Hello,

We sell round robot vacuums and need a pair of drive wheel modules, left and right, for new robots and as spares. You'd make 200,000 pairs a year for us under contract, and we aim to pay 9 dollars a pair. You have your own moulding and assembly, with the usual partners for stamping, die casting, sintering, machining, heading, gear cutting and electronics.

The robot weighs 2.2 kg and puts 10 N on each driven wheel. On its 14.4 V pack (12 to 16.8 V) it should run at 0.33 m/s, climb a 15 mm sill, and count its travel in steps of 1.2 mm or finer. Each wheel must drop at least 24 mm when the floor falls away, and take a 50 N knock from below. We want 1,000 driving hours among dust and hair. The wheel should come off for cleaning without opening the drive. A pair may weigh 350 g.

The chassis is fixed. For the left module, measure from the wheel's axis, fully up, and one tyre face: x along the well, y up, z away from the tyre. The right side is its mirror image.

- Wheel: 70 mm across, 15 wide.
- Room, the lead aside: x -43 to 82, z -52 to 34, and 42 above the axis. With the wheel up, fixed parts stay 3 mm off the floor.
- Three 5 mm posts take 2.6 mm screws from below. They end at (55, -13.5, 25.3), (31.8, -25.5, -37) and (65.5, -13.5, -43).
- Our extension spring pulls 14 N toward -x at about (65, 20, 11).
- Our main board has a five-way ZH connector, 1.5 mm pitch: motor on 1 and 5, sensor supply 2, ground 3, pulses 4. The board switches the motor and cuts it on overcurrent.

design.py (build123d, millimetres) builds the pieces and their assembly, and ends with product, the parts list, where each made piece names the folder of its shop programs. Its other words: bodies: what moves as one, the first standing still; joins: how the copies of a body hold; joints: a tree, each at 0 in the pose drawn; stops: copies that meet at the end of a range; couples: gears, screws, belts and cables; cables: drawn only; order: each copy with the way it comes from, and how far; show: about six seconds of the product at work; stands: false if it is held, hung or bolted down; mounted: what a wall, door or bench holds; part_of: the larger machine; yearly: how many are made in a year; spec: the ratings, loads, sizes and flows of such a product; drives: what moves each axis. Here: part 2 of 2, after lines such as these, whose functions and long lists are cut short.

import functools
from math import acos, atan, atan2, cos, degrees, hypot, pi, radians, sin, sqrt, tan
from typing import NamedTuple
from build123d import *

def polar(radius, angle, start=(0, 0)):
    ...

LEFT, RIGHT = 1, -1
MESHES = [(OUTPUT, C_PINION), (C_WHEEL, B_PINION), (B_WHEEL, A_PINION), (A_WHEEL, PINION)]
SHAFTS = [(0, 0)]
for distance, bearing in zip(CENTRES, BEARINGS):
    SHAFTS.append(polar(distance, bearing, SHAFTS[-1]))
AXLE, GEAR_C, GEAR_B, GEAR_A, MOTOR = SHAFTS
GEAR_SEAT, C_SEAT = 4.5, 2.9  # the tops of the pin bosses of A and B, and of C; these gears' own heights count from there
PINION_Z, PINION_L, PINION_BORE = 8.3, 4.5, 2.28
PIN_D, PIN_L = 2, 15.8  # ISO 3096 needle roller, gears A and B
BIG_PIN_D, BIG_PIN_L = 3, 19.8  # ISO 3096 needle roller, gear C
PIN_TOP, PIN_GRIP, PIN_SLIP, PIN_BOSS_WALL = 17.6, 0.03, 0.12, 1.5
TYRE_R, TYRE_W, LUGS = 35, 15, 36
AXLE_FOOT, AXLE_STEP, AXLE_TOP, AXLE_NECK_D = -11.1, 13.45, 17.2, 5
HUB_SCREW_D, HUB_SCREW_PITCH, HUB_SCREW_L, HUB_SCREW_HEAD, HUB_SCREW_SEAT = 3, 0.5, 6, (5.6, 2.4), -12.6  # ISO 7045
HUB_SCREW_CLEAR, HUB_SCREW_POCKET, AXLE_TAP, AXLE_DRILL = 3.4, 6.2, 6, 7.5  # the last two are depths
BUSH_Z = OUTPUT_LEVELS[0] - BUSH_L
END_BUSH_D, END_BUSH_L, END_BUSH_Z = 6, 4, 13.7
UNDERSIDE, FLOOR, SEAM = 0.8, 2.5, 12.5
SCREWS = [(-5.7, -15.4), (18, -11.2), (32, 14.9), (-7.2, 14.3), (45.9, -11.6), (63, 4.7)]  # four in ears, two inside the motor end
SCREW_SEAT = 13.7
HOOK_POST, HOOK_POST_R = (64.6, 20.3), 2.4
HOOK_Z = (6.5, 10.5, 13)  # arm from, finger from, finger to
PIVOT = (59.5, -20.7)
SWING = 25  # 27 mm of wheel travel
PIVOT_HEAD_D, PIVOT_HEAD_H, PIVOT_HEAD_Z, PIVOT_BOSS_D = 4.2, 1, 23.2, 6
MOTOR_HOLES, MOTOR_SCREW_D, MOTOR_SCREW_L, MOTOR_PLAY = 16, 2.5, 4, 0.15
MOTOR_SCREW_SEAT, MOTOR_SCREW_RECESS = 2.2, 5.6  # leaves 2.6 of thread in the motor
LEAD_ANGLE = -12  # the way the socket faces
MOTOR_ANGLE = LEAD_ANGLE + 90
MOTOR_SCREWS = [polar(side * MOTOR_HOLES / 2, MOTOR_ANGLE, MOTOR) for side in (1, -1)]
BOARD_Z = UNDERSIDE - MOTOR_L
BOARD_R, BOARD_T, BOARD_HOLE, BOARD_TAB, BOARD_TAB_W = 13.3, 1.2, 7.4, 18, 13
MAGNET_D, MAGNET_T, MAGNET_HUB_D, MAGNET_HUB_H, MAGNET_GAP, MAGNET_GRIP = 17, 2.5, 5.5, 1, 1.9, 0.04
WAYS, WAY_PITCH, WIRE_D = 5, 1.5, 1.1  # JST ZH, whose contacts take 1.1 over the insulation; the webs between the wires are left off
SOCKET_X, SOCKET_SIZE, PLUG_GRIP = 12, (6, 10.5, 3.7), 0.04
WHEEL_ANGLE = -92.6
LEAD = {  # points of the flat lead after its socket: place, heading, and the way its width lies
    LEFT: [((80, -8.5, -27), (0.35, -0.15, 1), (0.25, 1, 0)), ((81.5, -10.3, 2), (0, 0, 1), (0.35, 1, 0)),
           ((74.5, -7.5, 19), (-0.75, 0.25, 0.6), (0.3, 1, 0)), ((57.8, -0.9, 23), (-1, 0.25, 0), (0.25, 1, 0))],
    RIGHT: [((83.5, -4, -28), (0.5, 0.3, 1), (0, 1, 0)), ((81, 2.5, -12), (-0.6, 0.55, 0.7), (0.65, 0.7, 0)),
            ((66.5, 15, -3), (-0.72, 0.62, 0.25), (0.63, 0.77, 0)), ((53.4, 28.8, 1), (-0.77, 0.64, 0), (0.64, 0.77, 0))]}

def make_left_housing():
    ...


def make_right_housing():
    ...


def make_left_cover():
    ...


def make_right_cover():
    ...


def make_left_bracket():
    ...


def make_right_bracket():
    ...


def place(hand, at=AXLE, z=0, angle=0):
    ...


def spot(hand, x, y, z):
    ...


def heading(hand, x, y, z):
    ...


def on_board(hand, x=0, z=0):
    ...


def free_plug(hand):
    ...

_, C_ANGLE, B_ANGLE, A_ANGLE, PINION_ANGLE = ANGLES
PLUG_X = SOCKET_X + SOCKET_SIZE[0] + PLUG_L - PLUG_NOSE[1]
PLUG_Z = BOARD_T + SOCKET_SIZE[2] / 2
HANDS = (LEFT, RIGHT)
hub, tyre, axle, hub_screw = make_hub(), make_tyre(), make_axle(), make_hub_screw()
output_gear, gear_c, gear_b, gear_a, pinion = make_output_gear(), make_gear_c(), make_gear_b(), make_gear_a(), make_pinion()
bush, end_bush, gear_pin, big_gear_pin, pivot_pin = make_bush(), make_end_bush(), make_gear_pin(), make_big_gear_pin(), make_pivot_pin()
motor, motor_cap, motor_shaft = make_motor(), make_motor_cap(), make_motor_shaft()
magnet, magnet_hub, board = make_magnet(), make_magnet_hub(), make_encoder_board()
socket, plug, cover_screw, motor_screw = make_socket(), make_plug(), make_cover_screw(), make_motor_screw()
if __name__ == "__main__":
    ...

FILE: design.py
    assembly = Compound(children=[
        place(LEFT) * make_left_bracket(),  # Left bracket-1
        place(RIGHT) * make_right_bracket(),  # Right bracket-1
        place(LEFT) * make_left_housing(),  # Left housing-1
        place(RIGHT) * make_right_housing(),  # Right housing-1
        place(LEFT) * make_left_cover(),  # Left cover-1
        place(RIGHT) * make_right_cover(),  # Right cover-1
        *[place(hand, PIVOT, PIVOT_HEAD_Z) * pivot_pin for hand in HANDS],  # Pivot pin
        *[place(hand, angle=WHEEL_ANGLE) * hub for hand in HANDS],  # Hub
        *[place(hand, angle=WHEEL_ANGLE) * tyre for hand in HANDS],  # Tyre
        *[place(hand, angle=WHEEL_ANGLE) * axle for hand in HANDS],  # Axle
        *[place(hand, z=HUB_SCREW_SEAT) * Location((0, 0, 0), (180, 0, 0)) * hub_screw for hand in HANDS],  # Hub screw
        *[place(hand, z=BUSH_Z) * bush for hand in HANDS],  # Axle bush
        *[place(hand, z=END_BUSH_Z) * end_bush for hand in HANDS],  # End bush
        *[place(hand, angle=WHEEL_ANGLE) * output_gear for hand in HANDS],  # Output gear
        *[place(hand, GEAR_C, C_SEAT, C_ANGLE) * gear_c for hand in HANDS],  # Gear C
        *[place(hand, GEAR_B, GEAR_SEAT, B_ANGLE) * gear_b for hand in HANDS],  # Gear B
        *[place(hand, GEAR_A, GEAR_SEAT, A_ANGLE) * gear_a for hand in HANDS],  # Gear A
        *[place(hand, at, PIN_TOP - PIN_L) * gear_pin for hand in HANDS for at in (GEAR_A, GEAR_B)],  # Gear pin
        *[place(hand, GEAR_C, PIN_TOP - BIG_PIN_L) * big_gear_pin for hand in HANDS],  # Big gear pin
        *[place(hand, MOTOR, PINION_Z, PINION_ANGLE) * pinion for hand in HANDS],  # Pinion
        *[place(hand, MOTOR, UNDERSIDE, MOTOR_ANGLE) * motor for hand in HANDS],  # Motor
        *[place(hand, MOTOR, UNDERSIDE, MOTOR_ANGLE) * motor_cap for hand in HANDS],  # Motor end cap
        *[place(hand, MOTOR, UNDERSIDE) * motor_shaft for hand in HANDS],  # Motor shaft
        *[place(hand, at, MOTOR_SCREW_SEAT) * motor_screw for hand in HANDS for at in MOTOR_SCREWS],  # Motor screw
        *[on_board(hand) * board for hand in HANDS],  # Encoder board
        *[on_board(hand, z=BOARD_T + MAGNET_GAP) * magnet for hand in HANDS],  # Encoder magnet
        *[on_board(hand, z=BOARD_T + MAGNET_GAP) * magnet_hub for hand in HANDS],  # Magnet hub
        *[on_board(hand, SOCKET_X, BOARD_T) * socket for hand in HANDS],  # Socket
        *[on_board(hand, PLUG_X, PLUG_Z) * Location((0, 0, 0), (0, 0, 180)) * plug for hand in HANDS],  # Board plug
        *[free_plug(hand) * plug for hand in HANDS],  # Host plug
        *[place(hand, at, SCREW_SEAT, 25 * k) * cover_screw for hand in HANDS for k, at in enumerate(SCREWS)],  # Cover screw
    ])


# ---- The product
SIDES = {LEFT: ("left", 1), RIGHT: ("right", 2)}
RATIO = 1
for big, small in MESHES:
    RATIO *= big.count / small.count
MOTOR_RPM, MOTOR_TORQUE, MOTOR_STALL, EFFICIENCY = 6000, 0.0021, 0.029, 0.7  # at 15 V; the pack runs from 16.8 down to 12
WHEEL_LOAD, SPRING_PULL = 10, 14  # newtons: a wheel's share of the 2.2 kg host, and the host's spring on the hook


def copies(hand, *names, each=1):
    """The copies of these pieces in one module."""
    side, number = SIDES[hand]
    handed = ("housing", "cover", "bracket")
    return [f"{side.title()} {name}-1" if name in handed else f"{name}-{(number - 1) * each + k + 1}" for name in names for k in range(each)]


def bodies(hand):
    side = SIDES[hand][0]
    return {f"{side} arm": copies(hand, "housing", "cover", "Axle bush", "End bush", "Big gear pin", "Motor", "Motor end cap", "Encoder board", "Socket")
            + copies(hand, "Board plug", "Host plug") + copies(hand, "Gear pin", "Motor screw", each=2) + copies(hand, "Cover screw", each=len(SCREWS)),
            f"{side} wheel": copies(hand, "Hub", "Tyre", "Axle", "Hub screw", "Output gear"),
            f"{side} gear C": copies(hand, "Gear C"), f"{side} gear B": copies(hand, "Gear B"), f"{side} gear A": copies(hand, "Gear A"),
            f"{side} rotor": copies(hand, "Motor shaft", "Pinion", "Encoder magnet", "Magnet hub")}


def joins(hand):
    # Pins and bushes can't work out of their seats: the cover's blind sockets, the axle's shoulder and the output gear shut them in.
    pairs = [("Pivot pin", "bracket", "press"), ("Axle bush", "housing", "press"), ("End bush", "cover", "press"), ("Big gear pin", "housing", "press"),
             ("Tyre", "Hub", "overmould"), ("Output gear", "Axle", "overmould"), ("Axle", "Hub", "press"), ("Pinion", "Motor shaft", "press"),
             ("Magnet hub", "Motor shaft", "press"), ("Encoder board", "Motor", "solder"), ("Socket", "Encoder board", "solder"),
             ("Board plug", "Socket", "press")]
    return [[*copies(hand, a, b), how] for a, b, how in pairs] + [[pin, *copies(hand, "housing"), "press"] for pin in copies(hand, "Gear pin", each=2)]


TRAIN = ["wheel", "gear C", "gear B", "gear A", "rotor"]
GEARS = ["Output gear", "Gear C", "Gear B", "Gear A", "Pinion"]


def joints(hand):
    side, axis = SIDES[hand][0], heading(hand, 0, 0, hand)
    swing = {"name": f"{side} swing", "type": "hinge", "on": "brackets", "moves": f"{side} arm", "at": spot(hand, *PIVOT, 0), "axis": axis,
             "range": [0, SWING], "holds_by": "load"}  # the floor lifts the wheel against the host's spring, which isn't part of the pair
    return [swing] + [{"name": f"{side} {name}", "type": "hinge", "on": f"{side} arm", "moves": f"{side} {name}", "at": spot(hand, *at, GEAR_SEAT), "axis": axis}
                      for name, at in zip(TRAIN, SHAFTS)]


def couples(hand):
    side = SIDES[hand][0]
    return [{"follows": f"{side} {TRAIN[k + 1]}", "drive": f"{side} {TRAIN[k]}", "ratio": -big.count / small.count, "between": copies(hand, GEARS[k + 1], GEARS[k])}
            for k, (big, small) in enumerate(MESHES)]


def lead(hand):
    """The five wires of the flat lead, side by side."""
    out, across = (*polar(1, LEAD_ANGLE), 0), (*polar(1, LEAD_ANGLE + 90), 0)
    points = [((*polar(PLUG_X, LEAD_ANGLE, MOTOR), BOARD_Z - PLUG_Z), out, across), *LEAD[hand]]
    return [{"d": WIRE_D, "finish": "black plastic",
             "through": [[f"{SIDES[hand][0]} arm", spot(hand, *(Vector(at) + Vector(width).normalized() * (k - WAYS // 2) * WAY_PITCH)), heading(hand, *way)]
                         for at, way, width in points]} for k in range(WAYS)]


def steps(hand):
    side, up, down = SIDES[hand][0], heading(hand, 0, 0, 1), heading(hand, 0, 0, -1)
    put = lambda names, way, travel: {"put": names, "from": way, "travel": travel}
    one = lambda name, way, travel: put(copies(hand, name), way, travel)
    return [
        {"group": f"{side} board", "steps": [{"put": copies(hand, "Encoder board")}, one("Socket", down, 10)]},
        {"group": f"{side} motor", "steps": [{"put": copies(hand, "Motor", "Motor end cap", "Motor shaft")}, one("Pinion", up, 10),
                                             put([f"@{side} board"], down, 15), put(copies(hand, "Encoder magnet", "Magnet hub"), down, 10)]},
        {"group": f"{side} wheel", "steps": [{"put": copies(hand, "Hub")}, {"put": copies(hand, "Tyre"), "in_place": "poured"}]},
        {"group": f"{side} axle", "steps": [{"put": copies(hand, "Axle")}, one("Output gear", up, 20)]},
        {"group": f"{side} cover", "steps": [{"put": copies(hand, "cover")}, one("End bush", down, 10)]},
        {"group": f"{side} module", "steps": [
            {"put": copies(hand, "housing")},
            one("Axle bush", up, 25),
            put(copies(hand, "Gear pin", each=2) + copies(hand, "Big gear pin"), up, 20),
            put([f"@{side} motor"], down, 30),
            put(copies(hand, "Motor screw", each=2), up, 20),
            put([f"@{side} axle"], up, 30),
            put([f"@{side} wheel"], down, 20),
            one("Hub screw", down, 15),
            *[one(name, up, 20) for name in ("Gear B", "Gear C", "Gear A")],
            put([f"@{side} cover"], up, 15),
            put(copies(hand, "Cover screw", each=len(SCREWS)), up, 15),
            one("bracket", heading(hand, 0, -1, 0), 30),
            one("Pivot pin", up, 50),
            one("Board plug", heading(hand, *polar(1, LEAD_ANGLE), 0), 10),
            one("Host plug", up, 30)]}]


MOTOR_NAME = "brushed DC motor 365, 15 V, 6750 rpm, 1.2 A stall, with rear shaft and nylon end cap"
MAGNET_NAME = "encoder magnet ring 17 x 2.5, 8 poles, on an acetal hub for a 2.3 shaft"
PLUG = {"bought": "ZH plug, 5 ways at 1.5 mm, 2 A, crimped on the flat lead", "material": "PA6", "finish": "#ece8d8 plastic", "grams": 0.2}
BRONZE = {"material": "sintered bronze SINT-A50, oil-soaked", "finish": "bronze, brass-coloured"}
HARDENED = {"material": "hardened steel, 60 HRC", "finish": "ground steel"}

product = {
    "name": "Robot vacuum drive wheel modules, left and right",
    "yearly": 200000,
    "part_of": "robot vacuum",
    "stands": False,
    "mounted": ["Left bracket-1", "Right bracket-1"],
    "pieces": {
        "Left bracket": {"folder": "left_bracket", "material": "ABS", "finish": "#1b1b1c plastic"},
        "Right bracket": {"folder": "right_bracket", "material": "ABS", "finish": "#1b1b1c plastic"},
        "Left housing": {"folder": "left_housing", "material": "ABS", "finish": "glossy black plastic"},
        "Right housing": {"folder": "right_housing", "material": "ABS", "finish": "glossy black plastic"},
        "Left cover": {"folder": "left_cover", "material": "PC", "finish": "glossy black plastic"},
        "Right cover": {"folder": "right_cover", "material": "PC", "finish": "glossy black plastic"},
        "Hub": {"folder": "hub", "material": "ABS", "finish": "#2c2c2f plastic"},
        "Tyre": {"folder": "tyre", "material": "TPE", "finish": "#3a3a3d rubber"},
        "Axle": {"folder": "axle", "material": "free-cutting steel 11SMnPb30", "finish": "steel",
                 "threads": [{"male": False, "d": HUB_SCREW_D, "pitch": HUB_SCREW_PITCH, "from": [0, 0, AXLE_FOOT], "to": [0, 0, AXLE_FOOT + AXLE_TAP]}]},
        "Pivot pin": {"folder": "pivot_pin", "material": "bolt steel 23MnB4", "finish": "zinc steel"},
        # Unfilled nylon and acetal take turns along the train, so that no like pair rubs
        "Output gear": {"folder": "output_gear", "material": "PA6", "finish": "#f0ecdc plastic"},
        "Gear C": {"folder": "gear_c", "material": "acetal (POM)", "finish": "white plastic"},
        "Gear B": {"folder": "gear_b", "material": "PA6", "finish": "#f0ecdc plastic"},
        "Gear A": {"folder": "gear_a", "material": "acetal (POM)", "finish": "white plastic"},
        "Pinion": {"folder": "pinion", "material": "brass C360", "finish": "brass"},
        "Encoder board": {"folder": "encoder_board", "material": "FR4", "finish": "green plastic"},
        "Motor": {"bought": MOTOR_NAME, "material": "steel", "finish": "zinc steel", "grams": 58.6,
                  "threads": [{"male": False, "d": MOTOR_SCREW_D, "pitch": 0.45, "from": [x, 0, 0], "to": [x, 0, -3]} for x in (-MOTOR_HOLES / 2, MOTOR_HOLES / 2)]},
        "Motor end cap": {"bought": MOTOR_NAME, "material": "PA6", "finish": "#2a2a28 plastic", "grams": 1.4},
        "Motor shaft": {"bought": MOTOR_NAME, "material": "steel", "finish": "steel", "grams": 1.7},  # the armature's mass is counted with the can
        "Encoder magnet": {"bought": MAGNET_NAME, "material": "bonded ferrite", "finish": "#3d3435 plastic", "grams": 1.9},
        "Magnet hub": {"bought": MAGNET_NAME, "material": "acetal (POM)", "finish": "#3d3435 plastic", "grams": 0.1},
        "Socket": {"bought": "ZH socket S5B-ZR-SM4A, 5 ways at 1.5 mm, 2 A, side entry", "material": "PA6", "finish": "#ece8d8 plastic", "grams": 0.3},
        "Board plug": PLUG,
        "Host plug": PLUG,
        "Axle bush": {"bought": "sintered bronze bush 8 x 12 x 6", **BRONZE, "grams": 2.49},
        "End bush": {"bought": "sintered bronze bush 3 x 6 x 4", **BRONZE, "grams": 0.56},
        "Gear pin": {"bought": "hardened needle roller 2 x 15.8, flat ends, steel, ISO 3096", **HARDENED, "grams": 0.39},
        "Big gear pin": {"bought": "hardened needle roller 3 x 19.8, flat ends, steel, ISO 3096", **HARDENED, "grams": 1.1},
        "Cover screw": {"bought": "TAPPING 2.3x8", "finish": "zinc steel"},
        # The machine screws are ordered with a nylon locking patch, and listed plain
        "Hub screw": {"bought": "ISO7045 M3x6", "finish": "zinc steel"},
        "Motor screw": {"bought": "ISO7045 M2.5x4", "finish": "zinc steel"}},
    # The two brackets don't touch: only the host's chassis makes them one body
    "bodies": {"brackets": [name for hand in HANDS for name in copies(hand, "bracket", "Pivot pin")], **bodies(LEFT), **bodies(RIGHT)},
    "joins": joins(LEFT) + joins(RIGHT),
    "joints": joints(LEFT) + joints(RIGHT),
    "stops": [{"joint": f"{SIDES[hand][0]} swing", "at": end, "between": copies(hand, "housing", "bracket")} for hand in HANDS for end in (0, SWING)],
    "couples": couples(LEFT) + couples(RIGHT),
    "drives": [{"joint": f"{SIDES[hand][0]} wheel", "by": copies(hand, "Motor", "Motor shaft"), "rated": round(MOTOR_TORQUE * RATIO * EFFICIENCY, 3),
                "peak": round(MOTOR_STALL * RATIO * EFFICIENCY, 2), "speed": round(6 * MOTOR_RPM / RATIO), "brake": False} for hand in HANDS],
    # Each module has one five-way lead of AWG 26 (2 A) from its board's socket to the host's main board.
    # Motor rail: the host's 14.4 V pack through its H-bridge, 0.21 A at work and 1.2 A stalled; ways 1 and 5, then the board's tracks to the motor's tags.
    # Sensor rail: the same pack, 3 mA, on way 2, with its ground on way 3. The Hall latch's open drain reaches the host's pull-up and counter on way 4.
    # The fuse and the pack's protection are the host's. There is no brake and no stop button: the host cuts the bridge on wheel drop, overcurrent or missing pulses.
    "cables": lead(LEFT) + lead(RIGHT),
    "order": [*steps(RIGHT), *steps(LEFT), {"put": ["@right module"]}, {"put": ["@left module"], "from": [0, -1, 0.3], "travel": 60}],
    "show": [{"move": {"left wheel": 360, "right wheel": 360}, "seconds": 1.6, "steady": True},
             {"move": {"left wheel": 600, "right wheel": 600, "left swing": SWING, "right swing": SWING}, "seconds": 1.2},
             {"move": {"left wheel": 960, "right wheel": 240}, "seconds": 1.8, "steady": True},
             {"move": {"left wheel": 720, "right wheel": 0, "left swing": 0, "right swing": 0}, "seconds": 1.4}],
    "spec": {"grams": 290,
             "volts": 14.4, "watts": 6.1,
             "loads": [load for hand in HANDS for load in (
                 {"on": copies(hand, "Tyre")[0], "newtons": WHEEL_LOAD, "way": heading(hand, 0, 1, 0), "at": spot(hand, 0, -TYRE_R, -TYRE_W / 2)},
                 {"on": copies(hand, "housing")[0], "newtons": SPRING_PULL, "way": heading(hand, -1, 0, 0), "at": spot(hand, *HOOK_POST, HOOK_Z[1])},
                 {"joint": f"{SIDES[hand][0]} wheel", "newton_metres": round(MOTOR_STALL * RATIO * EFFICIENCY, 2)})]},
}
